A consumer brand sells phone accessories to people who film themselves, take video calls or follow recipes at a dressing table, bathroom mirror or kitchen worktop. It needs a folding magnetic phone mount for the handbag. It should grip glass, tiles or lacquered wood, upright surfaces included, and come off without residue. The phone must stay where the hand puts it, from face-up to upright and in any direction around the base. There should be nothing to charge or plug in. A small mirror must be usable without the phone.

Rooms are damp, at 5 to 40 °C, with splashes and cosmetics about. Stiffness must be restorable with common hand tools.

The brand has the mount made under contract. The contractor is a general consumer-goods factory with machining, sheet-metal, plastics, rubber, casting, heading, printing, plating and electronics departments, and the usual suppliers of profiles, magnets, fasteners and springs.

| Target | Value |
|---|---|
| Volume | 200,000 a year |
| Folded, over everything | at most 80 mm across and 50 mm high |
| Mass | at most 120 g |
| Phone | up to 250 g and 163 mm long, ring at mid-length |
| Phone's magnet ring (Qi2) | 54 mm outside, 46 mm inside |
| Upright in portrait | longest phone clears the table |
| Straight pull on the base, clean glass | 50 N |
| Pull that takes the phone off | up to 23 N, without freeing the mount |
| Fastening and freeing | by one thumb, at most 15 N |
| Mirror | at least 35 mm in its smaller direction |
| Cost ex works | at most US$6 |

The designer's answer:

**1. What the phone asks of the joints**

A 250 g phone weighs 2.45 N. With the arm level and drawn out, its centre lies about 78 mm from the lower hinge. That is 0.19 N m, or 0.21 N m with the head. On a wall the turning joint in the base carries it at up to 71 mm from its axis, about 0.2 N m with the head. The head's own hinge sees only about 0.07 N m. These are holding torques. The hand does the moving, so there are no motors, cables or hoses.

**2. Suction, because weight can't do it**

A weighted base would need 5 kg to resist 50 N, and would not hold on a mirror. A suction pad can do both. Its dish is 1.2 mm deep when pressed down, and the lock raises it by 2 mm to 3.2 mm. The trapped air then falls to about 1.2/3.2 of its pressure, a vacuum of 63 kPa at best. I count on 50 kPa, which gives 90 N over the 48 mm dish and an estimated 64 N on the central stem.

The TPE pad is moulded over a zinc lifter. A rigid dome stands on the pad's sole while the lifter rises, so the sealed room grows.

**3. A thumb slide drives the lift**

A ring turned round the base would need the whole hand. A knob sliding through 60° needs one thumb. It turns an acetal cam ring, whose two ramps lift a 3 mm cross pin through the stem. The pin passes a crest 0.25 mm above its seat, so the pad's own pull keeps the lock closed.

Opening the lock doesn't free the pad by itself, because pulling on the base raises the dish again. The pad's rim therefore has a tab, 10 mm wide and 6 mm long, by which a fingertip lets the air in.

**4. An arm that grows, so that the fold stays round**

An upright 163 mm phone needs its centre at least 81.5 mm up, and its lower half must hang in front of the base. A fixed arm of 38.7 mm folds neatly, but at 40° it puts the centre at 75.5 mm, and the phone's back only 23 mm ahead of the base's axis, inside the 30 mm rim. A fixed arm of 53 mm reaches, but when folded its head hinge lies 34 mm from the axis, outside the 30 mm head.

So the arm is 38.7 mm between hinges and draws out by 14.3 mm. At 38° the centre then stands 83 mm up and the phone's back 35 mm forward. The head hinge sits 19.7 mm off the head's centre, which lets base, arm and head fold like a Z into one cylinder. The head is hollow at the back to take in the arm and lugs.

**5. Friction that survives wear**

A screw clamped on plain washers would lose its force with a few hundredths of wear. Disc springs carry the clamp instead. They are stainless, since blackened steel would rust in a bathroom, and press about 8% less than plain spring steel would. In the lower hinge three in series give 329 N at 0.45 mm of squeeze, so 0.1 mm of wear costs about a fifth.

- **Lower hinge:** about 299 N is estimated to reach the two friction washers, after bending the lugs. 2 faces × 299 N × 3.7 mm × friction of 0.2 to 0.3 gives 0.44 to 0.66 N m, against 0.21.
- **Head hinge:** four disc springs press the knuckle in a stainless liner. I estimate 0.22 to 0.33 N m, against 0.07.
- **Swivel:** two larger disc springs press the deck down with about 73 N. At a friction of 0.15, the race at 15.9 mm gives 0.17 N m and the springs' inner edges 0.08, against 0.2. Creep may take the total to 0.21, which leaves almost nothing over.
- **Telescope:** a leaf presses the slider's shoe into a 45° vee way with 25 N. 25 × (1 + 1.41) × 0.2 to 0.25 gives 12 to 15 N, against 2.7 N of phone and head.

The lugs are 3.85 mm thick. The fork has only 0.05 mm of room a side, so little clamp is spent closing it. The lugs' inner faces flare from 1 mm below the axle upward, so they bear beside it and not at their tips.

**6. A mirror that hides the swivel**

The deck's front is free, so a D-shaped mirror 55.6 mm wide and 41 mm deep lies there, over the swivel's screw. The screw's head lies 0.9 mm below it, before the springs draw it up slightly.

**7. Holding the phone**

Sixteen arc magnets form the 54/46 mm ring, on a 0.5 mm steel ring that closes the field behind them. Only 0.2 mm of air and a 0.5 mm polycarbonate face cover them, since every extra tenth costs pull. Its soft-touch lacquer keeps the phone from sliding.

**8. Materials set by mass, damp and price**

The base shell holds about 11 cm³: some 12 g in PC-ABS, but over 70 g in zinc. That settles moulded shells under a 120 g limit. Deck, slider, foot plug and bracket are PBT-GF30, which carries a lasting clamp and hardly swells in damp rooms. Cam ring, shoe and collar slide or snap, so they are acetal.

The price settles the arm. A 17.6 × 10 mm sleeve sawn from an aluminium extrusion arrives with its outline and through-bore, where milling from bar would cut both. The fits, foot, mouth and a window are then machined.

**Making**

- **Moulded:** shell, dome, cam ring, deck, foot plug, collar, slider, shoe, bracket and head shell. Walls are drafted, thick places cored, and slides form the cross holes. The pad is moulded over the lifter, with its gate in the middle so that no knit line crosses the seal.
- **Die-cast zinc:** lifter and knob.
- **Extruded 6063-T6:** sleeve, then broached, milled, reamed, polished and anodised.
- **Cold-headed and nickel plated:** the axle, which is a sleeve nut, and its screw.
- **Stamped:** friction, seat and swivel washers, fork liner, leaf and flux ring.
- **Die-cut:** mirror, face disc and thrust ring.
- **Coiled:** return spring.
- **Bought:** magnets, disc springs, pins, insert, and the remaining screws, nut and washers.

**Assembly and service**

1. Set spring, dome and greased cam ring over the lifter's stem, clamp them down and push the cross pin through.
2. Lower the shell with its insert, drive three screws and snap in the knob.
3. Add thrust ring, deck, springs, washer and screw, then stick on the mirror.
4. Press foot plug and friction washers into the sleeve. Thread the collar on the slider, press and pin the shoe, lay in the leaf and push all into the sleeve until the collar snaps.
5. Spring the liner into the bracket, bolt both to the knuckle with four disc springs, screw on the head, then glue in ring and magnets and fit the face.
6. Lower the arm between the lugs, push in the axle, lay in the seat washer and tighten the screw with its disc springs until the arm drags with 0.55 N m.

A 2.5 mm hexagon key resets the lower hinge. For the head hinge, two cross-recess screws let the head off; the same key and a 5.5 mm spanner then reach the bolt.

**Check against the brief**

- **Volume:** suits moulding, casting, heading and stamping, but cavities and assembly time for 200,000 a year must still be worked out.
- **Folded size:** met. 71 mm across knob and tab at mid-stroke, against 80; 42 mm high, or 44 mm unlocked, against 50.
- **Mass:** estimated at 92 to 102 g; to be weighed.
- **Phone held in any pose:** the torques above suffice for hinges and telescope, but friction is unmeasured. The swivel isn't shown to hold: 0.21 against 0.2 N m after creep rests on a guessed friction, so it needs the stronger springs named below. The magnets' pull is assumed to be 16 N. To be tested.
- **Magnet ring:** met, 54/46 mm.
- **Longest phone upright:** met, but only with the arm at 36 to 40°. At 38° it has 1.8 mm under it, and 0.4 mm to the knob when turned over it. Over the release tab the arm must go down to 36.5°, which leaves 0.6 mm under the phone and 0.3 mm behind it. Tolerances could use that up, so there it isn't shown, and the tab must be shortened.
- **Face-up to upright, all round:** met, except for the longest phone over the tab. Opening takes two moves: lift the arm to 14° with the head shut, then tilt the head. The head shuts only with the arm pushed in.
- **50 N on the base:** 64 N holds the dome's foot down, by estimate. To be tested. Warming from 5 to 40 °C raises the trapped air from 51 to 58 kPa and leaves about 56 N. A joint between tiles would break the seal, so the pad must stand on one tile; the brand must be asked whether that will do.
- **Upright surfaces:** phone and mount load the base with about 0.3 N m, against 1.7. How long the vacuum lasts is to be tested.
- **No residue:** not shown. Oil from the TPE can mark lacquer, so a grade must be chosen and tried on it.
- **23 N at the phone:** to be tested. The base begins to rock at 64 N × 26.4 mm = 1.7 N m. With arm and head at about 45° the pull gives 1.6 N m, but with the arm upright and its joints rigid 23 N × 107 mm = 2.5 N m. There the lower hinge should slip first: even at 0.66 N m it gives way at 0.66 N m / 53 mm = 12.5 N, which puts 12.5 N × 107 mm = 1.3 N m on the base. The worst pose has the arm at about 79° and the face at 33°. Joints at their stiffest then hold until 0.33 N m / 19.7 mm = 16.8 N, and 16.8 N × 94 mm = 1.6 N m all but rocks the base. Warmed to 40 °C it does rock, at 56 N × 26.4 mm = 1.5 N m. Hinges screwed tighter can rock it. Rocking should raise the dish while the rim stays down, which must be tried in this pose; if the rim lifts, dome and pad must grow wider. Such a pull can also draw the telescope out.
- **Thumb force:** estimated at 11 N to lock and 8 N to unlock. Dry ramps would need 16 N and miss, so the grease matters. To be tested. One thumb alone is missed: a hand first presses the base down to flatten the dish, and a fingertip lifts the tab to free it. The pad must be moulded with the shallow dish it now has only when pressed down, and the knob must open a vent into it. Both may add to the thumb's load, and the vent could leak.
- **Mirror:** met, 41 mm against 35.
- **Stiffness restored with hand tools:** met for the two tilting hinges, though the head's is awkward, and for the telescope. Its leaf has no adjustment, so a spare one comes in the box. A small screwdriver presses back the collar's barb through the sleeve's window, and the slider then draws out with collar, shoe and leaf. The leaf is squeezed by about 0.35 mm, so even with 0.1 mm worn off the shoe a fresh one gives 12 N × 0.25/0.35 = 8.6 N, against 2.7 N. Missed for the swivel, whose screw lies under the glued mirror. The mirror must lift out, and the swivel's screw must squeeze stronger springs that aren't yet almost flat, instead of stopping on the pivot.
- **Damp and splashes:** to be tested. Sleeve, knob, axle and hinge screw are anodised or plated. The disc springs, the swivel's screw, the head hinge's bolt and both pins are bought in stainless steel, since blackened or plain steel would rust here. Cosmetics can crack PC-ABS and swell TPE, so both grades must be proved against them.
- **Cost:** not costed, so US$6 isn't shown; parts and assembly must be priced before release. The extruded sleeve, stamped friction parts and catalogue springs serve it.

**Not yet in the model that follows**

- Holding up release: pad and vent, the shorter release tab, and the swivel's stronger springs, access and adjustment.

design.py (build123d, millimetres) builds the pieces and their assembly, and ends with product, the parts list, where each made piece names the folder of its shop programs. Its other words: bodies: what moves as one, the first standing still; joins: how the copies of a body hold; joints: a tree, each at 0 in the pose drawn; after: joints that move first; holds_by: the pair that keeps a setting, or hand, or load; flexible: thin and springy; stops: copies that meet at the end of a range; followers: pushed along until they touch; springs: their two ends; order: each copy with the way it comes from, and how far; show: about six seconds of the product at work; stands: false if it is held, hung or bolted down; mounted: what a wall, door or bench holds; bends: pressed aside as the other moves; in_place: wound, tied or threaded where it sits; carries: the load of its use; yearly: how many are made in a year; spec: the ratings, loads, sizes and flows of such a product; drives: what moves each axis; tools: tool points with their payload; tolerances: datums, sizes and fits that matter, by piece. Part 1 of 2:

FILE: design.py
"""Folding magnetic phone slide-lock suction base, swivel deck, telescopic arm and magnet head."""
from math import cos, radians, sin, tan

from build123d import *


DRAFT = 1.0
SEAT_DRAFT, LUG_DRAFT, DIE_DRAFT, RIB_DRAFT = 0.5, 0.55, 1.5, 3
LEAD_IN = 0.3
RIB = 1.0
ROOT = 0.4                      # radius in moulded inside corners
PLAY = 0.1                      # a side, between moulded faces that run or slip together
CATCH_PLAY = 0.2                # behind a barb, so that it drops in at any tolerance
FORK_PLAY = 0.1                 # a side, in the head hinge's fork, until the screw draws it shut
GRIP = 0.05                     # of a press fit, across

ARM_ANGLE = 43                  # above the deck
HEAD_TILT = 45                  # of the face, from level

# Base shell. The pieces of the base measure their heights from the table.
BASE_R = 30
PAD_H = 3.6
DECK_Z = 25.6
SHELL_WALL = 1.8
SHELL_EDGE = 0.6
RECESS_R = 28.1
WEB_Z, WEB_T = 19.5, 1.6        # floor of the deck's recess
WEB_UNDER = WEB_Z - WEB_T
WEB_RIM_T, WEB_RIM_W = 1.1, 2.5             # thinned at the wall, so that the wall doesn't sink
WEB_HUB_T, WEB_HUB_R, WEB_SLOPE_R = 2.6, 13.5, 16.7         # thickened under the swivel
KNOB_Z = 15.6
SLOT_H = 1.4
LOCK_TURN = 60
PIVOT_D, PIVOT_TOP = 10, 22.1   # boss that the deck turns on
PEG_D, PEG_CIRCLE, PEG_H = 1.6, 3.8, 1.8    # two pegs on it clock the swivel washer, and enter it while its springs are free
KEEPER_W, KEEPER_FOOT = 2.6, 12             # tab that shuts the cross pin in
RELEASE_D = 2.4                 # a pin through this hole frees the knob
INSERT_D, INSERT_L = 4, 4       # M3 heat-set insert
POST_CIRCLE, POST_COUNT = 21, 3
POST_D, POST_TOP = 5, 16
WELL_D, WELL_FLOOR, WELL_BOSS_D, SPIGOT_H = 4.8, 17.4, 7.4, 0.8
TAPPING_D, TAPPING_L, TAPPING_PILOT, TAPPING_CLEAR = 2.2, 6.5, 1.75, 2.4

# Suction pad and lifter. The pad is moulded dished, as it stands at ON; at OFF it is pressed flat through the return spring.
LIFT, DISH = 2, 1.2             # the air in the dish that is left at OFF sets the vacuum
CROWN = DISH + LIFT
PAD_R, PAD_EDGE, PAD_DRAFT = 29.8, 1.1, 2
SOLE_R, SOLE_RISE, SOLE_TOP = 24, 0.3, 1.8  # the sole is dished too, so that its outer edge seals first
SKIN, MEMBRANE, COVER = 1.1, 1.4, 0.8
CROWN_R, COVER_R = 15, 6.8
CUFF_R, CUFF_H, CUFF_PLAY = 26.8, 2.4, 0.2  # cuff that slides in the shell and hides the gap when the pad drops
TAB_W, TAB_L, TAB_T = 10, 6, 1.8            # release tab on the back of the rim
DISC_R, DISC_T = 13.6, 1.5
DISC_Z = CROWN + SKIN
DISC_TOP = DISC_Z + DISC_T
KEY_HOLES = ((5.3, 1.8, 4, 45), (8.4, 2.2, 8, 22.5), (11.3, 2.2, 8, 0))     # circle, diameter, count, first angle
STEM_D, STEM_AF, STEM_TOP, STEM_ROOT, STEM_ROOM = 6.2, 5.3, 17.3, 0.6, 6.8  # two flats clock it in the dome
PIN_D, PIN_L, PIN_Z, PIN_HOLE = 3, 28, 14.8, 3.1    # ISO 2338 cross pin, a slip fit in the stem

# Pressure dome and return spring
DOME_R, DOME_WALL, DOME_TOP, FOOT_W = 26.4, 1.6, 8.8, 2
TOWER_R, TOWER_BORE_R, TOWER_CEILING, TOWER_TOP = 7.3, 5.8, 11.1, 12.4
GUIDE_R, GUIDE_TOP = 4.4, 16.4
HOOP_R, HOOP_T, HOOP_TOP = 11.6, 1.2, 12.8
CHANNEL_END, CHANNEL_WALL = PIN_L / 2 + 0.3, 1.4
DOME_RIBS, DOME_RIB_END = 9, 1
POST_CORE_D, POST_CORE_TOP = 2.6, 10
SPRING_D, SPRING_WIRE, SPRING_COILS, SPRING_FREE = 10, 0.8, 2, 11
SPRING_FITTED = TOWER_CEILING - DISC_TOP

# Cam ring
CAM_BORE_R, CAM_R, CAM_TOP = 7.4, 11.2, 13.8
CAM_SEAT = PIN_Z - PIN_D / 2
CAM_LOW = CAM_SEAT - LIFT
CREST = 0.25                                # the pin passes a broad crest and sinks by this much to its seat at ON
TRACK = (0, 0.2, CREST, 0.05, -0.3, -0.7, -1.15, -1.6, -LIFT)       # heights above the seat, from ON to OFF
TRACK_START, TRACK_STEP, DWELL = 1, 7, 15   # degrees
LEVER_W, LEVER_T = 8, 2
SEAT_ANGLE = 90 - LOCK_TURN / 2             # from the lever
SOCKET_FROM, SOCKET_TO, SOCKET_MOUTH = 15.9, 27.2, 1.6
LATCH_W, LATCH_H, LATCH_LAND, LATCH_L = 2.6, 0.7, 0.6, 2.4  # barb on a tongue in the socket's floor
SOCKET_H = 2 * (KNOB_Z - CAM_TOP)

# Knob
KNOB_D, KNOB_L, KNOB_R = 8, 4.8, 30.1       # KNOB_R: from the base's axis to its back
KNOB_DISH_D, KNOB_FLAT_D, KNOB_DISH, KNOB_EDGE = 6.6, 3.8, 0.7, 0.4
BLADE_W, BLADE_T, BLADE_L, BLADE_BAR = 5, 1.1, 13, 1.5
SOCKET_END = KNOB_R - BLADE_L
SOCKET_W, SOCKET_T = BLADE_W + 2 * PLAY, BLADE_T + 2 * PLAY
LATCH_AT = SOCKET_END + BLADE_BAR + CATCH_PLAY

# Deck, mirror and swivel
DECK_R = 27.9
MIRROR_R, MIRROR_T, MIRROR_CHORD = 27.8, 1, 13.5
DECK_FLOOR = DECK_Z - MIRROR_T
DECK_T, SKIRT_T = 1.7, 1.6
THRUST_D, THRUST_BORE, THRUST_T = 34, 11, 0.25
RACE_R, RACE_T, SKIRT_GAP = 16.5, 1.3, 0.15
HUB_R, HUB_WALL, HUB_FLOOR, HUB_UNDER = 12, 1.2, 21.2, 20.2         # the hub stays off the thrust ring as the springs draw the pivot up
DECK_RIBS, DECK_RIB_H = 12, 2.4
PRELOAD_D, PRELOAD_BORE, PRELOAD_T, PRELOADS = 23.7, 14.3, 0.4, 2   # preload disc springs for a 609 bearing, each 0.9 high when free
PRELOAD_H = (PIVOT_TOP - HUB_FLOOR) / PRELOADS
RETAINER_T, SWIVEL_SCREW_L = 0.8, 4

# Lower hinge
HINGE_Y, HINGE_Z = 19, 31.4
LUG_R, LUG_OUT, LUG_EDGE, CAP_SUNK = 5.2, 13, 0.5, 0.15
LUG_PLAY = 0.05                 # a side, until the screw draws the stiff lugs shut
LUG_LAND, LUG_FLARE = HINGE_Z - 1, 2        # their inner faces are parallel up to this height and flare above it
FLATS_W, FLATS_TOP = 17.4, 5.1  # the friction washers lie on two milled flats of the sleeve's foot
AXLE_D, AXLE_PLAY = 5, 0.06
CAP_D, CAP_T, CAP_EDGE = 8.4, 2.3, 0.5
KEY_AF, KEY_DEPTH = 2.5, 1.6    # socket for an ISO 2936 key
NECK_AF, NECK_L = 5.2, 1.5      # square neck of the sleeve nut
M3, M3_PITCH, M3_CLEAR = 3, 0.5, 3.2
HINGE_SCREW_L, AXLE_TAPPED, AXLE_DRILLED = 8, 8, 10
WASHER_T, EYELET_H = 0.4, 0.8   # the friction washers are eyelets, pressed into the sleeve
WASHER_D, WASHER_BORE = 9.8, 5.05
EYELET_HOLE = WASHER_BORE + WASHER_T - GRIP
LUG_CORE_W, LUG_CORE_L, LUG_CORE_TOP = 1.4, 7, 26.2
CONE_D, CONE_T, CONE_LAND, CONE_RISE = 8, 0.5, 0.3, 0.05    # DIN 2093 disc springs as set; they rise 0.2 when free
CONE_H = CONE_T + CONE_RISE
ARM_CONES, HEAD_CONES = 3, 4    # in series
SEAT_T = 0.6                    # steel washer that keeps a disc spring's rim out of the lug
SEAT_SUNK = SEAT_T + ARM_CONES * CONE_H
ARM_LOW_ANGLE = -1.3            # folded: the collar lies on the mirror
ARM_TOP_ANGLE = 120             # where the heel stops the arm
HEEL_R, HEEL_T, HEEL_W, HEEL_FRONT = 7, 2.7, 12, 1
HEEL_POCKET_L, HEEL_POCKET_DEPTH = 5.6, 1.4

# Arm. Its pieces have z along the arm and y toward its back.
SLEEVE_W, SLEEVE_T, SLEEVE_WALL, SLEEVE_CORNER, BORE_CORNER = 17.6, 10, 1, 0.8, 0.4
BORE_W, BORE_T = SLEEVE_W - 2 * SLEEVE_WALL, SLEEVE_T - 2 * SLEEVE_WALL
VEE = 1.2                       # the bore's front corners are bevelled to a vee way for the shoe
SLEEVE_TOP = 33.3
WINDOW_W, WINDOW_H, WINDOW_Z = 10, 3, 27.2
FLANGE_T = 1
MOUTH = SLEEVE_TOP + FLANGE_T
ARM_SHORT, STROKE = 38.7, 14.3  # between the hinges when pushed in
PLUG_TOP = 3.6
SLIDER_W, SLIDER_T, SLIDER_CORNER = 13.2, 5, 0.5
KNUCKLE_R, KNUCKLE_W, NECK_ROOT = 4, 12.4, 1.2
KNUCKLE_DROP = 0.6              # the head hinge lies in front of the arm's middle, so that the head's rim swings further
SLIDER_SKIN, SLIDER_RAIL, SLIDER_POCKETS = 2.4, 1.8, 3
SHOE_L, SHOE_END, SHOE_PLAY, GATE_RELIEF = 12.7, 1, 0.15, 2
TAIL_L = SHOE_L - SHOE_END                          # the slider's tapered tail, which is pressed into the shoe
SLIDER_L = ARM_SHORT - PLUG_TOP - SHOE_END
SHOE_PIN_D, SHOE_PIN_L, SHOE_PIN_Z, SHOE_PIN_END = 2, 5, 4.5, 1.3
COLLAR_END = PLUG_TOP + STROKE + SHOE_L
TONGUE_W, TONGUE_T, TONGUE_TIP, TONGUE_SLIT, TONGUE_ROOT = 7.8, 0.95, 0.6, 1, 0.6
BARB_H, BARB_LAND, BARB_L = 0.55, 0.7, 2.3
BARB_AT = WINDOW_Z + WINDOW_H / 2 - CATCH_PLAY
LEAF_W, LEAF_T, LEAF_R, LEAF_SLOPE, LEAF_H, LEAF_FREE = 10.6, 0.2, 6, 22, 1.7, 12
LEAF_LEG = (LEAF_H - LEAF_T - LEAF_R * (1 - cos(radians(LEAF_SLOPE)))) / sin(radians(LEAF_SLOPE))
LEAF_FLOOR = BORE_T / 2 - LEAF_H
NEST_W, NEST_L = LEAF_W + 2 * CATCH_PLAY, SHOE_L - 2 * (SHOE_END + LEAD_IN)
LUG_IN = FLATS_W / 2 + WASHER_T + LUG_PLAY
LUG_T = LUG_OUT - LUG_IN
AXLE_L = 2 * LUG_OUT - SEAT_SUNK

# Head. Its pieces measure z from the open back toward the face.
HEAD_R, HEAD_H, HEAD_DRAFT, HEAD_WALL, HEAD_EDGE = 30, 14.7, 2, 1.6, 0.4
BEVEL_W, BEVEL_H = 1, 2.6       # inside the rim, which closes over the lugs
RELIEF_FROM, RELIEF_ANGLE = 23.6, 15.5      # the far rim is cut away, so that the arm rises with the head still shut
FACE_R, FACE_T = 29, 0.5
FOLDED_GAP = 1.3
PIVOT_OFF = ARM_SHORT - HINGE_Y             # the head folds down level and in line with the base
PIVOT_IN = HINGE_Z + ARM_SHORT * sin(radians(ARM_LOW_ANGLE)) - KNUCKLE_DROP - DECK_Z - FOLDED_GAP
HEAD_SHUT = ARM_LOW_ANGLE
REST_Y, REST_W = 11, 12         # rib that lies on the sleeve when the head is shut
REST_Z = PIVOT_IN + SLEEVE_T / 2 + KNUCKLE_DROP - (PIVOT_OFF + REST_Y + RIB / 2) * tan(radians(HEAD_SHUT))
MAGNET_OD, MAGNET_ID, MAGNET_T, MAGNETS, MAGNET_ARC = 54, 46, 1.5, 16, 22       # MagSafe and Qi2 ring
FLUX_T, GROOVE_PLAY, GROOVE_FLARE = 0.5, 0.2, 0.6
GROOVE_FLOOR = HEAD_H - GROOVE_PLAY - MAGNET_T - FLUX_T
HEAD_FLOOR_T = 1.2
HEAD_CEILING = GROOVE_FLOOR - HEAD_FLOOR_T
FACE_RINGS, FACE_SPOKES, FACE_RIB = (3.5, 9.4, 15.4), 6, 1.2   # ribs under the face disc
BOSS_D, BOSS_H, BOSS_ANGLE = 5, 2.6, 30     # the bracket's two bosses stand where spokes cross the outer ring
BOSS_X, BOSS_Y = FACE_RINGS[-1] * cos(radians(BOSS_ANGLE)), -FACE_RINGS[-1] * sin(radians(BOSS_ANGLE))

# Head bracket and hinge
PLATE_T, PLATE_CORNER, PLATE_TAIL = 1.6, 1.5, 6
BRACKET_TOP = HEAD_CEILING - PIVOT_IN
PLATE_UNDER = BRACKET_TOP - PLATE_T
LINER_T, LINER_W, LINER_HOLE, LINER_FREE = 0.4, 3.4, 3.5, 2
CHEEK_IN = KNUCKLE_W / 2 + LINER_T + FORK_PLAY
CHEEK_T, CHEEK_ROOT = 1.8, 0.8
CHEEK_OUT = CHEEK_IN + CHEEK_T
CUP_D, CUP_FLOOR = 7.6, 1.4
GUSSET_X, GUSSET_T, GUSSET_Z = 10.3, 1.2, 4.4
NUT_AF, HEAD_BOLT_L, PLAIN_D, PLAIN_T = 5.5, 25, 7, 0.5
HEAD_WIDE = 130                 # where the knuckle's tooth meets the bracket's ledge
TOOTH_R, TOOTH_T, TOOTH_W = 5.5, 2.6, 9
LEDGE_Y, LEDGE_T, LEDGE_Z = LINER_W / 2 + PLAY, 2.2, 3.8

UP = (Align.CENTER, Align.CENTER, Align.MIN)
DOWN = (Align.CENTER, Align.CENTER, Align.MAX)
RIGHT, LEFT, OVER = Rot(0, 90, 0), Rot(0, -90, 0), Rot(180, 0, 0)       # turn a piece's z along a hinge, or upside down


def lean(height, angle=DRAFT):
    """How far a drafted wall leans over its height."""
    return height * tan(radians(angle))


def circles_at(shape, z):
    """The round edges that lie at a height, smallest first."""
    return shape.edges().filter_by(GeomType.CIRCLE).filter_by_position(Axis.Z, z - 0.001, z + 0.001).sort_by(SortBy.RADIUS)


def post_places(z):
    """The case screws' places; one stands at the back, so that the lever swings between the other two."""
    return [Rot(0, 0, k * 360 / POST_COUNT) * Pos(0, POST_CIRCLE, z) for k in range(POST_COUNT)]


def lock_slot(reach=BASE_R + 1):
    """The knob's slot in plan. Its ends lie along the blade's edges and are the lock's stops."""
    half = radians(LOCK_TURN / 2)
    right = [(r * sin(half) + BLADE_W / 2 * cos(half), -r * cos(half) + BLADE_W / 2 * sin(half)) for r in (SOCKET_TO, reach)]
    right.append((right[1][0], -reach))
    with BuildSketch(Plane.XY.offset(KNOB_Z)) as slot:
        Polygon(*right[::-1], *[(-x, y) for x, y in right], align=None)
        Circle(SOCKET_TO + LEAD_IN, mode=Mode.SUBTRACT)
    return slot.sketch


def make_base_shell():
    inner, rim_under = BASE_R - SHELL_WALL, WEB_Z - WEB_RIM_T
    with BuildPart() as shell:
        with BuildSketch(Plane.XZ):
            Polygon((BASE_R, PAD_H), (BASE_R - lean(DECK_Z - PAD_H), DECK_Z), (RECESS_R, DECK_Z),
                    (RECESS_R - lean(DECK_Z - WEB_Z), WEB_Z), (PIVOT_D / 2, WEB_Z), (PIVOT_D / 2, PIVOT_TOP),
                    (INSERT_D / 2, PIVOT_TOP), (INSERT_D / 2, PIVOT_TOP - INSERT_L), (STEM_ROOM / 2, PIVOT_TOP - INSERT_L),
                    (STEM_ROOM / 2 + LEAD_IN, WEB_Z - WEB_HUB_T), (WEB_HUB_R, WEB_Z - WEB_HUB_T), (WEB_SLOPE_R, WEB_UNDER),
                    (inner - WEB_RIM_W, WEB_UNDER), (inner - WEB_RIM_W / 2, rim_under),
                    (inner - lean(rim_under - PAD_H), rim_under), (inner, PAD_H), align=None)
        revolve(axis=Axis.Z)
        fillet(circles_at(shell, DECK_Z)[-1], SHELL_EDGE)
        fillet([circles_at(shell, rim_under)[-1], *circles_at(shell, WEB_Z)], ROOT)
        chamfer([circles_at(shell, PAD_H)[0], circles_at(shell, PIVOT_TOP)[-1]], LEAD_IN)
        with Locations((0, 0, PIVOT_TOP)), PolarLocations(PEG_CIRCLE, 2):
            Cone(PEG_D / 2, PEG_D / 2 - lean(PEG_H), PEG_H, align=UP)
        chamfer(circles_at(shell, PIVOT_TOP + PEG_H), LEAD_IN)
        # tab that closes the open end of the cross pin's channel
        with BuildSketch(Plane.XY.offset(WEB_UNDER)), Locations((CHANNEL_END - PLAY, 0)):
            Rectangle(CHANNEL_WALL, KEEPER_W, align=(Align.MIN, Align.CENTER))
        extrude(amount=KEEPER_FOOT - WEB_UNDER, taper=DRAFT)
        chamfer(shell.edges().filter_by_position(Axis.Z, KEEPER_FOOT - 0.001, KEEPER_FOOT + 0.001), LEAD_IN)
        with Locations((0, 0, WEB_Z)), PolarLocations(LATCH_AT + LATCH_LAND, 1, LOCK_TURN / 2 - 90):
            Hole(RELEASE_D / 2)
        # sunk wells for the case screws, each with a socket for the dome's post
        with Locations(*post_places(POST_TOP - SPIGOT_H)):
            Cylinder(WELL_BOSS_D / 2, WEB_UNDER - POST_TOP + SPIGOT_H, align=UP)
        fillet(circles_at(shell, WEB_UNDER).filter_by(lambda e: abs(e.radius - WELL_BOSS_D / 2) < 0.01), ROOT)
        # a rib ties each well to the wall
        with Locations(*post_places(POST_TOP - SPIGOT_H)):
            Box(RIB, inner - POST_CIRCLE, rim_under - POST_TOP + SPIGOT_H, align=(Align.CENTER, Align.MIN, Align.MIN))
            Cone(POST_D / 2 + LEAD_IN, POST_D / 2 + PLAY, SPIGOT_H, align=UP, mode=Mode.SUBTRACT)
            Cylinder(TAPPING_CLEAR / 2, WEB_Z, align=UP, mode=Mode.SUBTRACT)
        with Locations(*post_places(WELL_FLOOR)):
            Cone(WELL_D / 2, WELL_D / 2 + PLAY, WEB_Z - WELL_FLOOR, align=UP, mode=Mode.SUBTRACT)
        extrude(lock_slot(), amount=SLOT_H / 2, both=True, mode=Mode.SUBTRACT)
    return shell.part


def stem_section(z, play=0):
    """The lifter's stem at a height: round, with two flats."""
    taper = lean(z - DISC_TOP)
    with BuildSketch(Plane.XY.offset(z)) as section:
        Circle(STEM_D / 2 + play - taper)
        Rectangle(2 * STEM_D, STEM_AF + 2 * (play - taper), mode=Mode.INTERSECT)
    return section.sketch


def make_lifter(cross_hole=True):
    # disc that is moulded into the pad, with the stem that the cam lifts
    with BuildPart() as lifter:
        with Locations((0, 0, DISC_Z)):
            Cone(DISC_R, DISC_R - lean(DISC_T, DIE_DRAFT), DISC_T, align=UP)
        extrude(stem_section(DISC_TOP), amount=STEM_TOP - DISC_TOP, taper=DRAFT)
        fillet(lifter.faces().filter_by(Plane.XY).sort_by(Axis.Z)[1].inner_wires()[0].edges(), STEM_ROOT)
        chamfer(lifter.edges().group_by(Axis.Z)[-1], LEAD_IN)
        # the rubber keys into holes that widen upward
        for circle, diameter, count, first in KEY_HOLES:
            with Locations((0, 0, DISC_Z)), PolarLocations(circle, count, first):
                Cone(diameter / 2 - PLAY, diameter / 2 + PLAY, DISC_T, align=UP, mode=Mode.SUBTRACT)
        if cross_hole:
            with Locations(Location((STEM_D / 2 - lean(PIN_Z - DISC_TOP), 0, PIN_Z), (0, 90, 0))):
                CounterSinkHole(PIN_HOLE / 2, PIN_HOLE / 2 + LEAD_IN, 2 * STEM_D, 90)
    return lifter.part


def make_suction_pad():
    # It hangs from the lifter alone. The dome's foot only stands on its sole, which stays on the table when the base rocks.
    cuff_out, cuff_top = BASE_R - SHELL_WALL - CUFF_PLAY, PAD_H + CUFF_H
    lifter = make_lifter()
    with BuildPart() as pad:
        with BuildSketch(Plane.XZ):
            Polygon((0, CROWN), (CROWN_R, CROWN), (SOLE_R, SOLE_RISE), (PAD_R - 2 * PAD_EDGE, 0),
                    (PAD_R - lean(PAD_H, PAD_DRAFT), 0), (PAD_R, PAD_H),
                    (cuff_out, PAD_H), (cuff_out - lean(CUFF_H), cuff_top), (CUFF_R + lean(cuff_top - SOLE_TOP), cuff_top),
                    (CUFF_R, SOLE_TOP), (SOLE_R, SOLE_TOP), (CROWN_R + LEAD_IN, CROWN + MEMBRANE),
                    (CROWN_R - LEAD_IN, DISC_TOP + COVER), (COVER_R + lean(COVER), DISC_TOP + COVER), (COVER_R, DISC_TOP),
                    (0, DISC_TOP), align=None)
        revolve(axis=Axis.Z)
        fillet(circles_at(pad, 0)[-1], PAD_EDGE)
        fillet(circles_at(pad, SOLE_TOP)[-1], ROOT)
        chamfer(circles_at(pad, cuff_top), LEAD_IN)
        # tab at the back, clear of the table: at OFF a fingertip lifts the rim by it and lets the air in
        with BuildSketch(Plane.XY.offset(PAD_H)):
            with Locations((0, PAD_R)):
                SlotOverall(2 * TAB_L, TAB_W, rotation=90)
            Circle(cuff_out, mode=Mode.SUBTRACT)
        extrude(amount=-TAB_T, taper=PAD_DRAFT)
        add(lifter, mode=Mode.SUBTRACT)
    return pad.part


def make_pressure_dome():
    # stands on the pad's sole, carries the cam ring and guides the stem and its cross pin
    under, skirt_in, slot = DOME_TOP - DOME_WALL, DOME_R - FOOT_W, PIN_D + 2 * PLAY
    guide_bore = stem_section(TOWER_CEILING, PLAY)
    with BuildPart() as dome:
        with BuildSketch(Plane.XZ):
            Polygon((skirt_in, SOLE_TOP), (DOME_R, SOLE_TOP), (DOME_R - lean(DOME_TOP - SOLE_TOP), DOME_TOP),
                    (HOOP_R + HOOP_T, DOME_TOP), (HOOP_R + HOOP_T - lean(HOOP_TOP - DOME_TOP), HOOP_TOP),
                    (HOOP_R + lean(HOOP_TOP - DOME_TOP), HOOP_TOP), (HOOP_R, DOME_TOP), (TOWER_R, DOME_TOP),
                    (TOWER_R - lean(TOWER_TOP - DOME_TOP, SEAT_DRAFT), TOWER_TOP), (GUIDE_R, TOWER_TOP),
                    (GUIDE_R - lean(GUIDE_TOP - TOWER_TOP), GUIDE_TOP), (0, GUIDE_TOP), (0, TOWER_CEILING),
                    (TOWER_BORE_R - lean(TOWER_CEILING - under), TOWER_CEILING), (TOWER_BORE_R, under),
                    (skirt_in - lean(under - SOLE_TOP), under), align=None)
        revolve(axis=Axis.Z)
        fillet([*circles_at(dome, DOME_TOP)[1:], circles_at(dome, under)[-1], circles_at(dome, TOWER_CEILING)[-1], *circles_at(dome, SOLE_TOP)], ROOT)
        chamfer([circles_at(dome, TOWER_TOP)[-1], circles_at(dome, under)[0]], LEAD_IN)
        extrude(guide_bore, amount=GUIDE_TOP - TOWER_CEILING, taper=DRAFT, mode=Mode.SUBTRACT)
        chamfer(dome.faces().filter_by(Plane.XY).sort_by_distance((0, 0, TOWER_CEILING))[0].inner_wires()[0].edges(), LEAD_IN)
        # ribs from the hoop down to the skirt
        start, end = HOOP_R + HOOP_T / 2, DOME_R - RIB
        with BuildPart(mode=Mode.PRIVATE) as rib:
            with BuildSketch(Plane.XY.offset(DOME_TOP)), Locations((0, (start + end) / 2)):
                Rectangle(RIB + PLAY, end - start)
            extrude(amount=HOOP_TOP - DOME_TOP, taper=DRAFT)
            split(bisect_by=Plane((0, end, DOME_TOP + DOME_RIB_END), z_dir=(0, HOOP_TOP - DOME_TOP - DOME_RIB_END, end - start - HOOP_T)), keep=Keep.BOTTOM)
        with PolarLocations(0, DOME_RIBS):
            add(rib.part)
        # posts for the case screws, cored from below
        with Locations(*post_places(DOME_TOP)):
            Cone(POST_D / 2 + lean(POST_TOP - DOME_TOP), POST_D / 2, POST_TOP - DOME_TOP, align=UP)
        with Locations(*post_places(under)):
            Cone(POST_CORE_D / 2 + PLAY, POST_CORE_D / 2, POST_CORE_TOP - under, align=UP, mode=Mode.SUBTRACT)
            Cylinder(TAPPING_PILOT / 2, POST_TOP, align=UP, mode=Mode.SUBTRACT)
        # two channels on the hoop keep the cross pin from turning; the left one is closed and stops it as it is pushed in
        with BuildSketch(Plane.XY.offset(DOME_TOP)), PolarLocations(HOOP_R, 2):
            Rectangle(CHANNEL_END + CHANNEL_WALL - HOOP_R, slot + 2 * CHANNEL_WALL, align=(Align.MIN, Align.CENTER))
        extrude(amount=GUIDE_TOP - DOME_TOP, taper=SEAT_DRAFT)
        with BuildSketch(Plane.XY.offset(DOME_TOP + ROOT)):
            with Locations((-CHANNEL_END, 0)):
                Rectangle(CHANNEL_END - CAM_R, slot, align=(Align.MIN, Align.CENTER))
            with Locations((CAM_R, 0)):
                Rectangle(CHANNEL_END + 2 * CHANNEL_WALL - CAM_R, slot, align=(Align.MIN, Align.CENTER))
        extrude(amount=GUIDE_TOP - DOME_TOP, taper=-SEAT_DRAFT, mode=Mode.SUBTRACT)
        # the pin passes clear through the tower
        with BuildSketch(Plane.XY.offset(TOWER_CEILING - PLAY)):
            Rectangle(2 * TOWER_R, slot + LEAD_IN)
        extrude(amount=GUIDE_TOP, taper=-DRAFT, mode=Mode.SUBTRACT)
    return dome.part


def make_return_spring():
    # pushes the pad down when the lock is at OFF
    with BuildPart() as spring:
        Cylinder(SPRING_D / 2, SPRING_FITTED, align=UP)
        Hole(SPRING_D / 2 - SPRING_WIRE)
    return spring.part


def cam_blank():
    """The cam ring's section before the ramps are taken out of it."""
    taper = lean(CAM_TOP - DOME_TOP)
    with BuildSketch(Plane.XZ) as section:
        Polygon((CAM_BORE_R + taper, DOME_TOP), (CAM_R - taper, DOME_TOP), (CAM_R, CAM_TOP), (CAM_BORE_R, CAM_TOP), align=None)
    return section.sketch


def ramp_section(angle, z):
    """The room above the cam's track, at an angle from the lever."""
    with BuildSketch(Plane.XZ.rotated((0, 0, angle))) as section, Locations(((CAM_BORE_R + CAM_R) / 2, z)):
        Rectangle(CAM_R - CAM_BORE_R + 1, 2 * LIFT, align=(Align.CENTER, Align.MIN))
    return section.sketch


def make_cam_ring():
    # two ramps lift the cross pin over a crest; past it the pad's pull holds the lock against its stop at ON
    root = SOCKET_TO - SOCKET_MOUTH
    with BuildPart() as cam:
        revolve(cam_blank(), axis=Axis.Z)
        chamfer(circles_at(cam, DOME_TOP)[0], LEAD_IN)
        for start in (SEAT_ANGLE + TRACK_START, SEAT_ANGLE + TRACK_START + 180):
            revolve(ramp_section(start - DWELL, CAM_SEAT), axis=Axis.Z, revolution_arc=DWELL, mode=Mode.SUBTRACT)
            loft([ramp_section(start + k * TRACK_STEP, CAM_SEAT + height) for k, height in enumerate(TRACK)], mode=Mode.SUBTRACT)
            revolve(ramp_section(start + (len(TRACK) - 1) * TRACK_STEP, CAM_LOW), axis=Axis.Z, revolution_arc=DWELL, mode=Mode.SUBTRACT)
        # lever, with a socket for the knob's blade
        with BuildSketch(Plane.XY.offset(CAM_TOP)):
            Rectangle(SOCKET_FROM + RIB, LEVER_W, align=(Align.MIN, Align.CENTER))
            Circle(CAM_BORE_R, mode=Mode.SUBTRACT)
        extrude(amount=LEVER_T)
        with BuildSketch(Plane.XY.offset(CAM_TOP)), Locations((SOCKET_FROM, 0)):
            Rectangle(SOCKET_TO - SOCKET_FROM, LEVER_W, align=(Align.MIN, Align.CENTER))
        extrude(amount=SOCKET_H, taper=DRAFT)
        with Locations((SOCKET_END, 0, KNOB_Z)):
            Box(BLADE_L, SOCKET_W, SOCKET_T, align=(Align.MIN, Align.CENTER, Align.CENTER), mode=Mode.SUBTRACT)
        # its roof is open over a tongue in its floor, whose barb drops into the blade
        with BuildSketch(Plane.XY.offset(KNOB_Z)), Locations((root, 0)):
            Rectangle(root - SOCKET_END - BLADE_BAR, SOCKET_W, align=(Align.MAX, Align.CENTER))
        extrude(amount=SOCKET_H, mode=Mode.SUBTRACT)
        with BuildSketch(Plane.XY.offset(KNOB_Z)), Locations((root, 0)):
            Rectangle(root - SOCKET_END, SOCKET_W, align=(Align.MAX, Align.CENTER))
            Rectangle(root - LATCH_AT, LATCH_W, align=(Align.MAX, Align.CENTER), mode=Mode.SUBTRACT)
        extrude(amount=-SOCKET_H, mode=Mode.SUBTRACT)
        with BuildSketch(Plane.XZ), Locations((LATCH_AT, KNOB_Z - SOCKET_T / 2)):
            Polygon((0, 0), (LATCH_L, 0), (LATCH_LAND, LATCH_H), (0, LATCH_H), align=None)
        extrude(amount=LATCH_W / 2, both=True)
    return cam.part


def make_knob():
    with BuildPart() as knob:
        with BuildSketch(Plane.XZ):
            Polygon((0, 0), (KNOB_D / 2, 0), (KNOB_D / 2 - lean(KNOB_L, DIE_DRAFT), KNOB_L), (KNOB_DISH_D / 2, KNOB_L),
                    (KNOB_FLAT_D / 2, KNOB_L - KNOB_DISH), (0, KNOB_L - KNOB_DISH), align=None)
        revolve(axis=Axis.Z)
        fillet(circles_at(knob, KNOB_L)[-1], KNOB_EDGE)
        fillet(circles_at(knob, KNOB_L - KNOB_DISH), KNOB_FLAT_D)
        # blade that passes through the slot, with a window for the lever's barb
        Box(BLADE_W, BLADE_T, BLADE_L, align=DOWN)
        chamfer(knob.edges().group_by(Axis.Z)[0], LEAD_IN)
        with Locations((0, 0, BLADE_BAR - BLADE_L)):
            Box(LATCH_W + 2 * CATCH_PLAY, BLADE_T, LATCH_L + 2 * CATCH_PLAY, align=UP, mode=Mode.SUBTRACT)
    return knob.part


def make_deck():
    under, foot, race = DECK_FLOOR - DECK_T, WEB_Z + SKIRT_GAP, WEB_Z + THRUST_T
    skirt_out, hub_out = DECK_R - lean(DECK_FLOOR - foot), HUB_R + HUB_WALL
    lug_foot = LUG_R + lean(HINGE_Z - DECK_Z)
    with BuildPart() as deck:
        # plate; hub with a well for the swivel's springs; race that runs on the thrust ring; skirt that lands if the deck is tipped
        with BuildSketch(Plane.XZ):
            Polygon((DECK_R, DECK_FLOOR), (HUB_R + lean(DECK_FLOOR - HUB_FLOOR), DECK_FLOOR), (HUB_R, HUB_FLOOR),
                    (PIVOT_D / 2 + PLAY, HUB_FLOOR), (PIVOT_D / 2 + PLAY, HUB_UNDER), (hub_out, HUB_UNDER),
                    (hub_out + lean(under - HUB_UNDER), under), (RACE_R - RACE_T - lean(under - race), under),
                    (RACE_R - RACE_T, race), (RACE_R, race), (RACE_R + lean(under - race), under),
                    (skirt_out - SKIRT_T - lean(under - foot), under), (skirt_out - SKIRT_T, foot), (skirt_out, foot), align=None)
        revolve(axis=Axis.Z)
        chamfer([circles_at(deck, foot)[-1], circles_at(deck, HUB_UNDER)[0], circles_at(deck, DECK_FLOOR)[0]], LEAD_IN)
        fillet(circles_at(deck, under), ROOT)
        with BuildSketch(Plane.XY.offset(under)), PolarLocations((hub_out + DECK_R - SKIRT_T) / 2, DECK_RIBS, 180 / DECK_RIBS):
            Rectangle(DECK_R - SKIRT_T - hub_out + RIB, RIB + PLAY)
        extrude(amount=-DECK_RIB_H, taper=DIE_DRAFT)
        # land behind the mirror
        with BuildSketch(Plane.XY.offset(DECK_FLOOR)):
            Circle(DECK_R)
            split(bisect_by=Plane.XZ.offset(-MIRROR_CHORD), keep=Keep.BOTTOM)
        extrude(amount=MIRROR_T)
        # lugs; as they are drawn in they bear beside the axle, and their tops stay clear of the washers
        with BuildPart(mode=Mode.PRIVATE) as lug:
            with BuildSketch(Plane.YZ.offset(LUG_IN)):
                with BuildLine():
                    Polyline((HINGE_Y - LUG_R, HINGE_Z), (HINGE_Y - lug_foot, DECK_Z), (HINGE_Y + lug_foot, DECK_Z), (HINGE_Y + LUG_R, HINGE_Z))
                    ThreePointArc((HINGE_Y + LUG_R, HINGE_Z), (HINGE_Y, HINGE_Z + LUG_R), (HINGE_Y - LUG_R, HINGE_Z))
                make_face()
            extrude(amount=2 * LUG_T, both=True)
            with BuildSketch(Plane.XZ):
                top, taper, outer = HINGE_Z + LUG_R + 1, lean(HINGE_Z + LUG_R + 1 - DECK_Z, LUG_DRAFT), LUG_OUT + CAP_SUNK
                Polygon((LUG_IN, DECK_Z), (outer, DECK_Z), (outer - taper, top), (LUG_IN + lean(top - LUG_LAND, LUG_FLARE), top),
                        (LUG_IN, LUG_LAND), align=None)
            extrude(amount=DECK_R, both=True, mode=Mode.INTERSECT)
            fillet(lug.faces().sort_by(Axis.X)[-1].edges().filter_by(lambda e: e.center().Z > DECK_Z + 1), LUG_EDGE)
            chamfer(lug.faces().sort_by(Axis.X)[:2].edges().filter_by(Axis.Y, reverse=True), LEAD_IN)
        add(lug.part)
        mirror(lug.part, about=Plane.YZ)
        # the lugs are cored from below
        with BuildSketch(Plane.XY.offset(under)), Locations((0, HINGE_Y)), GridLocations(LUG_IN + LUG_OUT, 0, 2, 1):
            SlotOverall(LUG_CORE_L, LUG_CORE_W, rotation=90)
        extrude(amount=LUG_CORE_TOP - under, taper=DRAFT, mode=Mode.SUBTRACT)
        with Locations(Location((0, HINGE_Y, HINGE_Z), (0, 90, 0))):
            Cylinder((AXLE_D + PLAY) / 2, 2 * LUG_OUT, mode=Mode.SUBTRACT)
            # seats of the disc springs and of the sleeve nut's cap, and the square pocket that keys its neck
            with Locations((0, 0, LUG_OUT - SEAT_SUNK)):
                Cylinder(CAP_D / 2 + PLAY, LUG_T, align=UP, mode=Mode.SUBTRACT)
            with Locations((0, 0, -LUG_OUT)):
                Cylinder(CAP_D / 2 + PLAY, LUG_T, align=DOWN, mode=Mode.SUBTRACT)
                Box(NECK_AF + 2 * PLAY, NECK_AF + 2 * PLAY, NECK_L + 2 * PLAY, align=UP, mode=Mode.SUBTRACT)
        # pocket whose front wall stops the arm's heel
        with Locations((0, HINGE_Y - HEEL_FRONT, DECK_Z)):
            Box(HEEL_W + RIB, HEEL_POCKET_L, HEEL_POCKET_DEPTH, align=(Align.CENTER, Align.MIN, Align.MAX), mode=Mode.SUBTRACT)
    return deck.part


def make_mirror():
    with BuildPart() as glass:
        with BuildSketch():
            Circle(MIRROR_R)
            split(bisect_by=Plane.XZ.offset(PLAY - MIRROR_CHORD), keep=Keep.TOP)
        extrude(amount=MIRROR_T)
    return glass.part


def flat_ring(outside, bore, thickness):
    with BuildPart() as ring:
        with BuildSketch():
            Circle(outside / 2)
            Circle(bore / 2, mode=Mode.SUBTRACT)
        extrude(amount=thickness)
    return ring.part


def make_thrust_ring():
    # the pivot centres it, and the deck's race runs on its rim
    return flat_ring(THRUST_D, THRUST_BORE, THRUST_T)


def make_swivel_washer():
    with BuildPart() as washer:
        Cylinder(PRELOAD_D / 2, RETAINER_T, align=UP)
        Hole(M3_CLEAR / 2)
        with PolarLocations(PEG_CIRCLE, 2):
            Hole(PEG_D / 2 + PLAY)
    return washer.part


def make_seat_washer():
    return flat_ring(CAP_D, AXLE_D + PLAY, SEAT_T)


def make_friction_washer():
    # its drawn collar is pressed into the sleeve's wall, and it rubs on z = 0
    with BuildPart() as washer:
        Cylinder(WASHER_D / 2, WASHER_T, align=UP)
        Cylinder((WASHER_BORE + WASHER_T) / 2, WASHER_T + EYELET_H, align=UP)
        Hole(WASHER_BORE / 2)
    return washer.part


def make_flux_ring():
    # closes the field behind the magnets
    return flat_ring(MAGNET_OD, MAGNET_ID, FLUX_T)


def make_sleeve_nut():
    """The lower hinge's axle; its cap bears on z = 0."""
    with BuildPart() as nut:
        Cylinder(CAP_D / 2, CAP_T, align=UP)
        fillet(circles_at(nut, CAP_T), CAP_EDGE)
        Cylinder((AXLE_D - AXLE_PLAY) / 2, AXLE_L, align=DOWN)
        chamfer(circles_at(nut, -AXLE_L), LEAD_IN)
        Box(NECK_AF, NECK_AF, NECK_L, align=DOWN)
        with BuildSketch(Plane.XZ), Locations((0, -AXLE_L)):
            core = (M3 - M3_PITCH) / 2
            Polygon((0, 0), (M3 / 2, 0), (M3 / 2, AXLE_TAPPED), (core, AXLE_TAPPED), (core, AXLE_DRILLED),
                    (0, AXLE_DRILLED + core / tan(radians(59))), align=None)
        revolve(axis=Axis.Z, mode=Mode.SUBTRACT)
    return nut.part


def make_hinge_screw():
    with BuildPart() as screw:
        Cylinder(CAP_D / 2, CAP_T, align=UP)
        fillet(circles_at(screw, CAP_T), CAP_EDGE)
        Cylinder(M3 / 2, HINGE_SCREW_L, align=DOWN)
        chamfer(circles_at(screw, -HINGE_SCREW_L), LEAD_IN)
        with BuildSketch(Plane.XY.offset(CAP_T)):
            RegularPolygon(KEY_AF / 2, 6, major_radius=False)
        extrude(amount=-KEY_DEPTH, mode=Mode.SUBTRACT)
    return screw.part


def bore_section(play=0, vee_play=0):
    """The sleeve's bore, or what lies in it with play a side."""
    x, y, vee = BORE_W / 2 - play, BORE_T / 2 - play, VEE - 2 * play + vee_play / cos(radians(45))
    with BuildSketch() as section:
        Polygon((x - vee, -y), (x, vee - y), (x, y), (-x, y), (-x, vee - y), (vee - x, -y), align=None)
        fillet(section.vertices().group_by(Axis.Y)[-1], BORE_CORNER)
    return section.sketch


def sleeve_section():
    bore = bore_section()
    with BuildSketch() as section:
        RectangleRounded(SLEEVE_W, SLEEVE_T, SLEEVE_CORNER)
        add(bore, mode=Mode.SUBTRACT)
    return section.sketch


def round_foot():
    """The sleeve seen from the side: its foot is round about the hinge."""
    with BuildSketch(Plane.YZ) as side:
        Circle(SLEEVE_T / 2)
        Rectangle(SLEEVE_T, SLEEVE_TOP, align=(Align.CENTER, Align.MIN))
    return side.sketch


def make_sleeve():
    with BuildPart() as sleeve:
        extrude(sleeve_section(), amount=SLEEVE_TOP, both=True)
        extrude(round_foot(), amount=SLEEVE_W, both=True, mode=Mode.INTERSECT)
        chamfer(sleeve.faces().sort_by(Axis.Z)[-1].inner_wires()[0].edges(), LEAD_IN)
        # flats that bring the foot to the width of the deck's fork; the lugs hide them
        with Locations((0, 0, FLATS_TOP)), PolarLocations(FLATS_W / 2, 2):
            Box(SLEEVE_WALL, SLEEVE_T, SLEEVE_TOP, align=(Align.MIN, Align.CENTER, Align.MAX), mode=Mode.SUBTRACT)
        with Locations(*[side * Pos(0, 0, FLATS_W / 2) for side in (RIGHT, LEFT)]):
            CounterSinkHole(EYELET_HOLE / 2, EYELET_HOLE / 2 + LEAD_IN, 2 * SLEEVE_WALL, 90)
        with BuildSketch(Plane.XZ), Locations((0, WINDOW_Z)):
            SlotOverall(WINDOW_W, WINDOW_H)
        extrude(amount=SLEEVE_T, mode=Mode.SUBTRACT)
    return sleeve.part


def make_foot_plug():
    # closes the sleeve's foot, backs its walls against the hinge's clamp and carries the heel; the axle pins it
    half, bore = (BORE_W + GRIP) / 2, (AXLE_D + PLAY) / 2
    with BuildPart() as plug:
        with BuildSketch(Plane.YZ):
            Circle(SLEEVE_T / 2)
            Rectangle(SLEEVE_T, PLUG_TOP, align=(Align.CENTER, Align.MIN))
            with Locations((0, PLUG_TOP)):
                Rectangle(BORE_T - PLAY, SLEEVE_T, align=(Align.CENTER, Align.MAX), mode=Mode.INTERSECT)
        extrude(amount=half, taper=SEAT_DRAFT)
        chamfer(plug.faces().sort_by(Axis.X)[-1].edges(), LEAD_IN)
        # bevel that clears the vee way
        with BuildSketch(), Locations((half, -BORE_T / 2)):
            Polygon((0, 0), (0, VEE + PLAY), (-VEE - PLAY, 0), align=None)
        extrude(amount=SLEEVE_T, both=True, mode=Mode.SUBTRACT)
        with BuildSketch(Plane.YZ):
            with PolarLocations(HEEL_T / 2 - HEEL_FRONT, 1, ARM_TOP_ANGLE - 90):
                Rectangle(HEEL_T, HEEL_R, align=(Align.CENTER, Align.MAX))
            Circle(HEEL_R, mode=Mode.INTERSECT)
        extrude(amount=HEEL_W / 2, taper=SEAT_DRAFT)
        Cone(bore, bore + lean(half, SEAT_DRAFT), half, rotation=(0, 90, 0), align=UP, mode=Mode.SUBTRACT)
        mirror(about=Plane.YZ)
    return plug.part


def make_collar():
    front, tip = (PLAY - BORE_T) / 2, BARB_AT - BARB_L
    spigot = bore_section(-GRIP / 2, -GRIP / 2)
    with BuildPart() as collar:
        with BuildSketch(Plane.XY.offset(SLEEVE_TOP)):
            RectangleRounded(SLEEVE_W, SLEEVE_T, SLEEVE_CORNER)
        extrude(amount=FLANGE_T)
        fillet(collar.edges().group_by(Axis.Z)[-1], LEAD_IN)
        # spigot that is pressed into the sleeve and stops the shoe
        with BuildSketch(Plane.XY.offset(SLEEVE_TOP)):
            add(spigot)
        extrude(amount=COLLAR_END - SLEEVE_TOP)
        chamfer(collar.edges().group_by(Axis.Z)[0], LEAD_IN)
        with BuildSketch(Plane.XY.offset(MOUTH)):
            RectangleRounded(SLIDER_W + 2 * PLAY, SLIDER_T + 2 * PLAY, SLIDER_CORNER)
        extrude(amount=COLLAR_END - MOUTH, taper=-SEAT_DRAFT, mode=Mode.SUBTRACT)
        # tongue in a notch of the spigot; its tip is thinned, to clear the slider as it snaps in
        root = SLEEVE_TOP - TONGUE_ROOT
        with BuildSketch(Plane.XY.offset(root)), Locations((0, -SLEEVE_T / 2)):
            Rectangle(TONGUE_W + 2 * TONGUE_SLIT, SLEEVE_T / 2, align=(Align.CENTER, Align.MIN))
        extrude(amount=COLLAR_END - root, taper=-SEAT_DRAFT, mode=Mode.SUBTRACT)
        with BuildSketch(Plane.YZ):
            Polygon((front, SLEEVE_TOP), (front + PLAY, tip), (front + TONGUE_TIP, tip), (front + TONGUE_T - PLAY / 2, BARB_AT),
                    (front + TONGUE_T, root), (front + TONGUE_T, SLEEVE_TOP), align=None)
        extrude(amount=TONGUE_W / 2, both=True)
        # barb that shows in the sleeve's window
        with BuildSketch(Plane.YZ):
            Polygon((front + LEAD_IN, BARB_AT), (front - BARB_H, BARB_AT), (front - BARB_H, BARB_AT - BARB_LAND),
                    (front + PLAY, tip), (front + LEAD_IN, tip), align=None)
        extrude(amount=TONGUE_W / 2 - PLAY, both=True)
    return collar.part


def make_slider():
    """Its origin is on the arm's middle line, level with the head hinge."""
    bar, side = SLIDER_L - TAIL_L, KNUCKLE_W / 2
    pocket_w = (SLIDER_W - 3 * SLIDER_RAIL) / 2
    first, last = KNUCKLE_R + RIB, bar - SLIDER_RAIL / 2
    pitch = (last - first + SLIDER_RAIL) / SLIDER_POCKETS
    pin_z, leaf_z = SHOE_PIN_Z - SHOE_END - SLIDER_L, SHOE_L / 2 - SHOE_END - SLIDER_L
    with BuildPart() as slider:
        with BuildSketch():
            RectangleRounded(SLIDER_W, SLIDER_T, SLIDER_CORNER)
        extrude(amount=-bar)
        # tapered tail for the shoe, with a flat seat for the drag spring
        extrude(slider.faces().sort_by(Axis.Z)[0], amount=TAIL_L, taper=SEAT_DRAFT)
        chamfer(slider.edges().group_by(Axis.Z)[0], LEAD_IN)
        with Locations((0, LEAF_FLOOR, leaf_z)):
            Box(NEST_W, SLIDER_T, NEST_L, align=(Align.CENTER, Align.MIN, Align.CENTER), mode=Mode.SUBTRACT)
        # knuckle, sunk on each side for the fork's liner
        with BuildSketch(Plane.YZ) as knuckle:
            with Locations((-KNUCKLE_DROP, 0)):
                Circle(KNUCKLE_R)
            Rectangle(SLIDER_T, KNUCKLE_R + NECK_ROOT, align=(Align.CENTER, Align.MAX))
            fillet(knuckle.vertices().filter_by(lambda v: -KNUCKLE_R < v.Y < 0 and abs(abs(v.X) - SLIDER_T / 2) < 0.01), NECK_ROOT)
        extrude(amount=side, both=True)
        with Locations((0, -KNUCKLE_DROP, 0)), Locations(RIGHT, LEFT), Locations((0, 0, side)):
            Cylinder(KNUCKLE_R + CATCH_PLAY, RIB, align=UP, mode=Mode.SUBTRACT)
            Cone(M3_CLEAR / 2, M3_CLEAR / 2 + lean(side), side, align=DOWN, mode=Mode.SUBTRACT)
        # its leading half is chamfered, to enter the fork
        with BuildSketch(), Locations((0, KNUCKLE_R - KNUCKLE_DROP)), GridLocations(KNUCKLE_W, 0, 2, 1):
            RegularPolygon(LEAD_IN, 4)
        revolve(axis=Axis((0, -KNUCKLE_DROP, 0), (1, 0, 0)), revolution_arc=180, mode=Mode.SUBTRACT)
        # tooth that stops the head wide open
        with BuildSketch(Plane.YZ), Locations((-KNUCKLE_DROP, 0)):
            with PolarLocations(LEDGE_Y, 1, HEAD_WIDE - 90):
                Rectangle(TOOTH_T, TOOTH_R, align=(Align.MAX, Align.MIN))
            Rectangle(TOOTH_T, KNUCKLE_R, align=(Align.MAX, Align.MIN))
            Circle(TOOTH_R, mode=Mode.INTERSECT)
            Circle(KNUCKLE_R - RIB, mode=Mode.SUBTRACT)
        extrude(amount=TOOTH_W / 2, both=True)
        # pockets in the back keep the walls even
        with BuildSketch(Plane.XZ.offset(-SLIDER_T / 2)):
            with Locations((0, -(first + last) / 2)), GridLocations(pocket_w + SLIDER_RAIL, pitch, 2, SLIDER_POCKETS):
                RectangleRounded(pocket_w, pitch - SLIDER_RAIL, SLEEVE_CORNER)
            with Locations((0, leaf_z)), GridLocations(pocket_w + SLIDER_RAIL + RIB + LEAD_IN, 0, 2, 1):
                RectangleRounded(pocket_w - RIB - LEAD_IN, NEST_L - 2 * RIB, SLEEVE_CORNER)
        extrude(amount=SLIDER_T - SLIDER_SKIN, taper=DRAFT, mode=Mode.SUBTRACT)
        with Locations((0, SHOE_PIN_END, pin_z)):
            Cylinder((SHOE_PIN_D + PLAY) / 2, SLIDER_T, rotation=(90, 0, 0), align=UP, mode=Mode.SUBTRACT)
    return slider.part

def make_shoe():
    # pressed and pinned on the slider's tail; its two bevels run in the sleeve's vee way, and it stops against collar and plug
    section, notch = bore_section(SHOE_PLAY), BARB_AT - BARB_L - CATCH_PLAY - PLUG_TOP - STROKE
    with BuildPart() as shoe:
        extrude(section, amount=SHOE_L)
        chamfer(shoe.edges().group_by(Axis.Z)[0], LEAD_IN)
        with BuildSketch(Plane.XY.offset(SHOE_L)):
            RectangleRounded(SLIDER_W - GRIP, SLIDER_T - GRIP, SLIDER_CORNER)
        extrude(amount=-TAIL_L, taper=SEAT_DRAFT, mode=Mode.SUBTRACT)
        # groove across its end, which clears the plug's gate
        Box(GATE_RELIEF, BORE_T, LEAD_IN, align=UP, mode=Mode.SUBTRACT)
        # window in its back, in which the drag spring lies on the slider
        with BuildSketch(Plane.XZ.offset(-LEAF_FLOOR + PLAY)), Locations((0, SHOE_L / 2)):
            Rectangle(NEST_W, NEST_L)
        extrude(amount=-LEAF_H, taper=-DRAFT, mode=Mode.SUBTRACT)
        # notch in its front for the collar's tongue, and the pin's hole
        with BuildSketch(Plane.XZ), Locations((0, notch)):
            Rectangle(TONGUE_W + 2 * CATCH_PLAY, SHOE_L, align=(Align.CENTER, Align.MIN))
        extrude(amount=BORE_T / 2, taper=-DRAFT, mode=Mode.SUBTRACT)
        with Locations(Location((0, SHOE_PLAY - BORE_T / 2, SHOE_PIN_Z), (90, 0, 0))):
            CounterSinkHole((SHOE_PIN_D - GRIP) / 2, SHOE_PIN_D / 2 + LEAD_IN, BORE_T / 2, 90)
    return shoe.part


def make_drag_spring():
    # leaf that is bowed along the arm, so that its slopes lead it into the sleeve; its tips stand on z = 0
    slope = radians(LEAF_SLOPE)
    centre = LEAF_H - LEAF_T - LEAF_R
    with BuildPart() as leaf:
        with BuildSketch(Plane.XZ):
            with BuildLine():
                tips = []
                for r in (LEAF_R, LEAF_R + LEAF_T):
                    x, z = r * sin(slope), centre + r * cos(slope)
                    tips.append((x + LEAF_LEG * cos(slope), z - LEAF_LEG * sin(slope)))
                    RadiusArc((0, centre + r), (x, z), r)
                    Line((x, z), tips[-1])
                Line(*tips)
                mirror(about=Plane.YZ)
            make_face()
        extrude(amount=LEAF_W / 2, both=True)
    return leaf.part


def make_head_bracket():
    # its origin is on the head hinge; the head is screwed to it from the open back
    under, boss_y = PLATE_UNDER, BOSS_Y + PIVOT_OFF
    cheek_top, side = KNUCKLE_R + lean(BRACKET_TOP), BOSS_X + CUP_D / 2 + LEAD_IN
    with BuildPart() as bracket:
        with BuildSketch(Plane.XY.offset(under)) as plate:
            Polygon((0, -cheek_top - LEAD_IN), (GUSSET_X, -cheek_top - LEAD_IN), (GUSSET_X, cheek_top + LEAD_IN),
                    (side, boss_y - CUP_D / 2), (side, boss_y + PLATE_TAIL), (0, boss_y + PLATE_TAIL), align=None)
            fillet(plate.vertices().group_by(Axis.X)[-1], PLATE_CORNER)
        extrude(amount=PLATE_T)
        # cheek, with rounded roots and a lead-in for the liner; it is thin under the bolt's washer, so that it draws shut
        with BuildPart(mode=Mode.PRIVATE) as cheek:
            with BuildSketch(Plane.XZ) as front:
                root, mouth = (CHEEK_IN - lean(under, LUG_DRAFT), under), 2 * LEAD_IN - KNUCKLE_R
                Polygon(root, (CHEEK_IN - lean(mouth, LUG_DRAFT), mouth), (CHEEK_IN + 2 * LEAD_IN, -KNUCKLE_R - 2 * LEAD_IN),
                        (CHEEK_OUT, -KNUCKLE_R - 2 * LEAD_IN), (CHEEK_OUT, GUSSET_Z), (GUSSET_X, GUSSET_Z), (GUSSET_X, BRACKET_TOP),
                        (0, BRACKET_TOP), (0, under), align=None)
                fillet([front.vertices().sort_by_distance((*corner, 0))[0] for corner in (root, (CHEEK_OUT, GUSSET_Z))], CHEEK_ROOT)
            extrude(amount=2 * KNUCKLE_R, both=True)
            with BuildSketch(Plane.YZ):
                with BuildLine():
                    Polyline((-KNUCKLE_R, 0), (-cheek_top, BRACKET_TOP), (cheek_top, BRACKET_TOP), (KNUCKLE_R, 0))
                    ThreePointArc((KNUCKLE_R, 0), (0, -KNUCKLE_R), (-KNUCKLE_R, 0))
                make_face()
            extrude(amount=2 * GUSSET_X, both=True, mode=Mode.INTERSECT)
        add(cheek.part)
        # gusset from the cheek to the cup, beside the folded sleeve
        with BuildSketch(Plane.XY.offset(under)), Locations((GUSSET_X, 0)):
            Rectangle(GUSSET_T, boss_y, align=(Align.MAX, Align.MIN))
        extrude(amount=GUSSET_Z - under, taper=DRAFT)
        # ledge that the knuckle's tooth meets; the liner's web lies between it and a low rib
        with Locations((0, LEDGE_Y, LEDGE_Z)):
            Box(CHEEK_IN + RIB, LEDGE_T, BRACKET_TOP - LEDGE_Z, align=Align.MIN)
        with Locations((0, -LEDGE_Y, under)):
            Box(CHEEK_IN + RIB, RIB, CHEEK_ROOT, align=(Align.MIN, Align.MAX, Align.MAX))
        # cup that sits on the head's boss
        with Locations((BOSS_X, boss_y, BRACKET_TOP)):
            Cone(CUP_D / 2 - lean(BOSS_H + CUP_FLOOR), CUP_D / 2, BOSS_H + CUP_FLOOR, align=DOWN)
            Cone(BOSS_D / 2 + PLAY / 2, BOSS_D / 2 + 2 * PLAY, BOSS_H, align=DOWN, mode=Mode.SUBTRACT)
            Hole(TAPPING_CLEAR / 2)
        mirror(about=Plane.YZ)
        Cylinder(M3_CLEAR / 2, 2 * CHEEK_OUT, rotation=(0, 90, 0), mode=Mode.SUBTRACT)
    return bracket.part


def make_fork_liner():
    # both friction faces of the head hinge in one piece; its legs spring out against the cheeks, so that it stays in the bracket
    low = -KNUCKLE_R - RIB
    with BuildPart() as liner:
        with BuildSketch(Plane.XZ) as front:
            for inset, mode in ((0, Mode.ADD), (LINER_T, Mode.SUBTRACT)):
                top = PLATE_UNDER - inset
                with Locations((0, low)):
                    Trapezoid(2 * (CHEEK_IN - inset - lean(low, LUG_DRAFT)), top - low, 90 - LUG_DRAFT, align=(Align.CENTER, Align.MIN), mode=mode)
                fillet(front.vertices().filter_by_position(Axis.Y, top - 0.001, top + 0.001), CHEEK_ROOT - inset)
        extrude(amount=KNUCKLE_R + RIB, both=True)
        with BuildSketch(Plane.YZ) as ear:
            Circle(KNUCKLE_R)
            Rectangle(LINER_W, BRACKET_TOP, align=(Align.CENTER, Align.MIN))
            fillet(ear.vertices().filter_by_position(Axis.Y, RIB, KNUCKLE_R), LEAD_IN)
            Circle(LINER_HOLE / 2, mode=Mode.SUBTRACT)
        extrude(amount=CHEEK_OUT, both=True, mode=Mode.INTERSECT)
    return liner.part
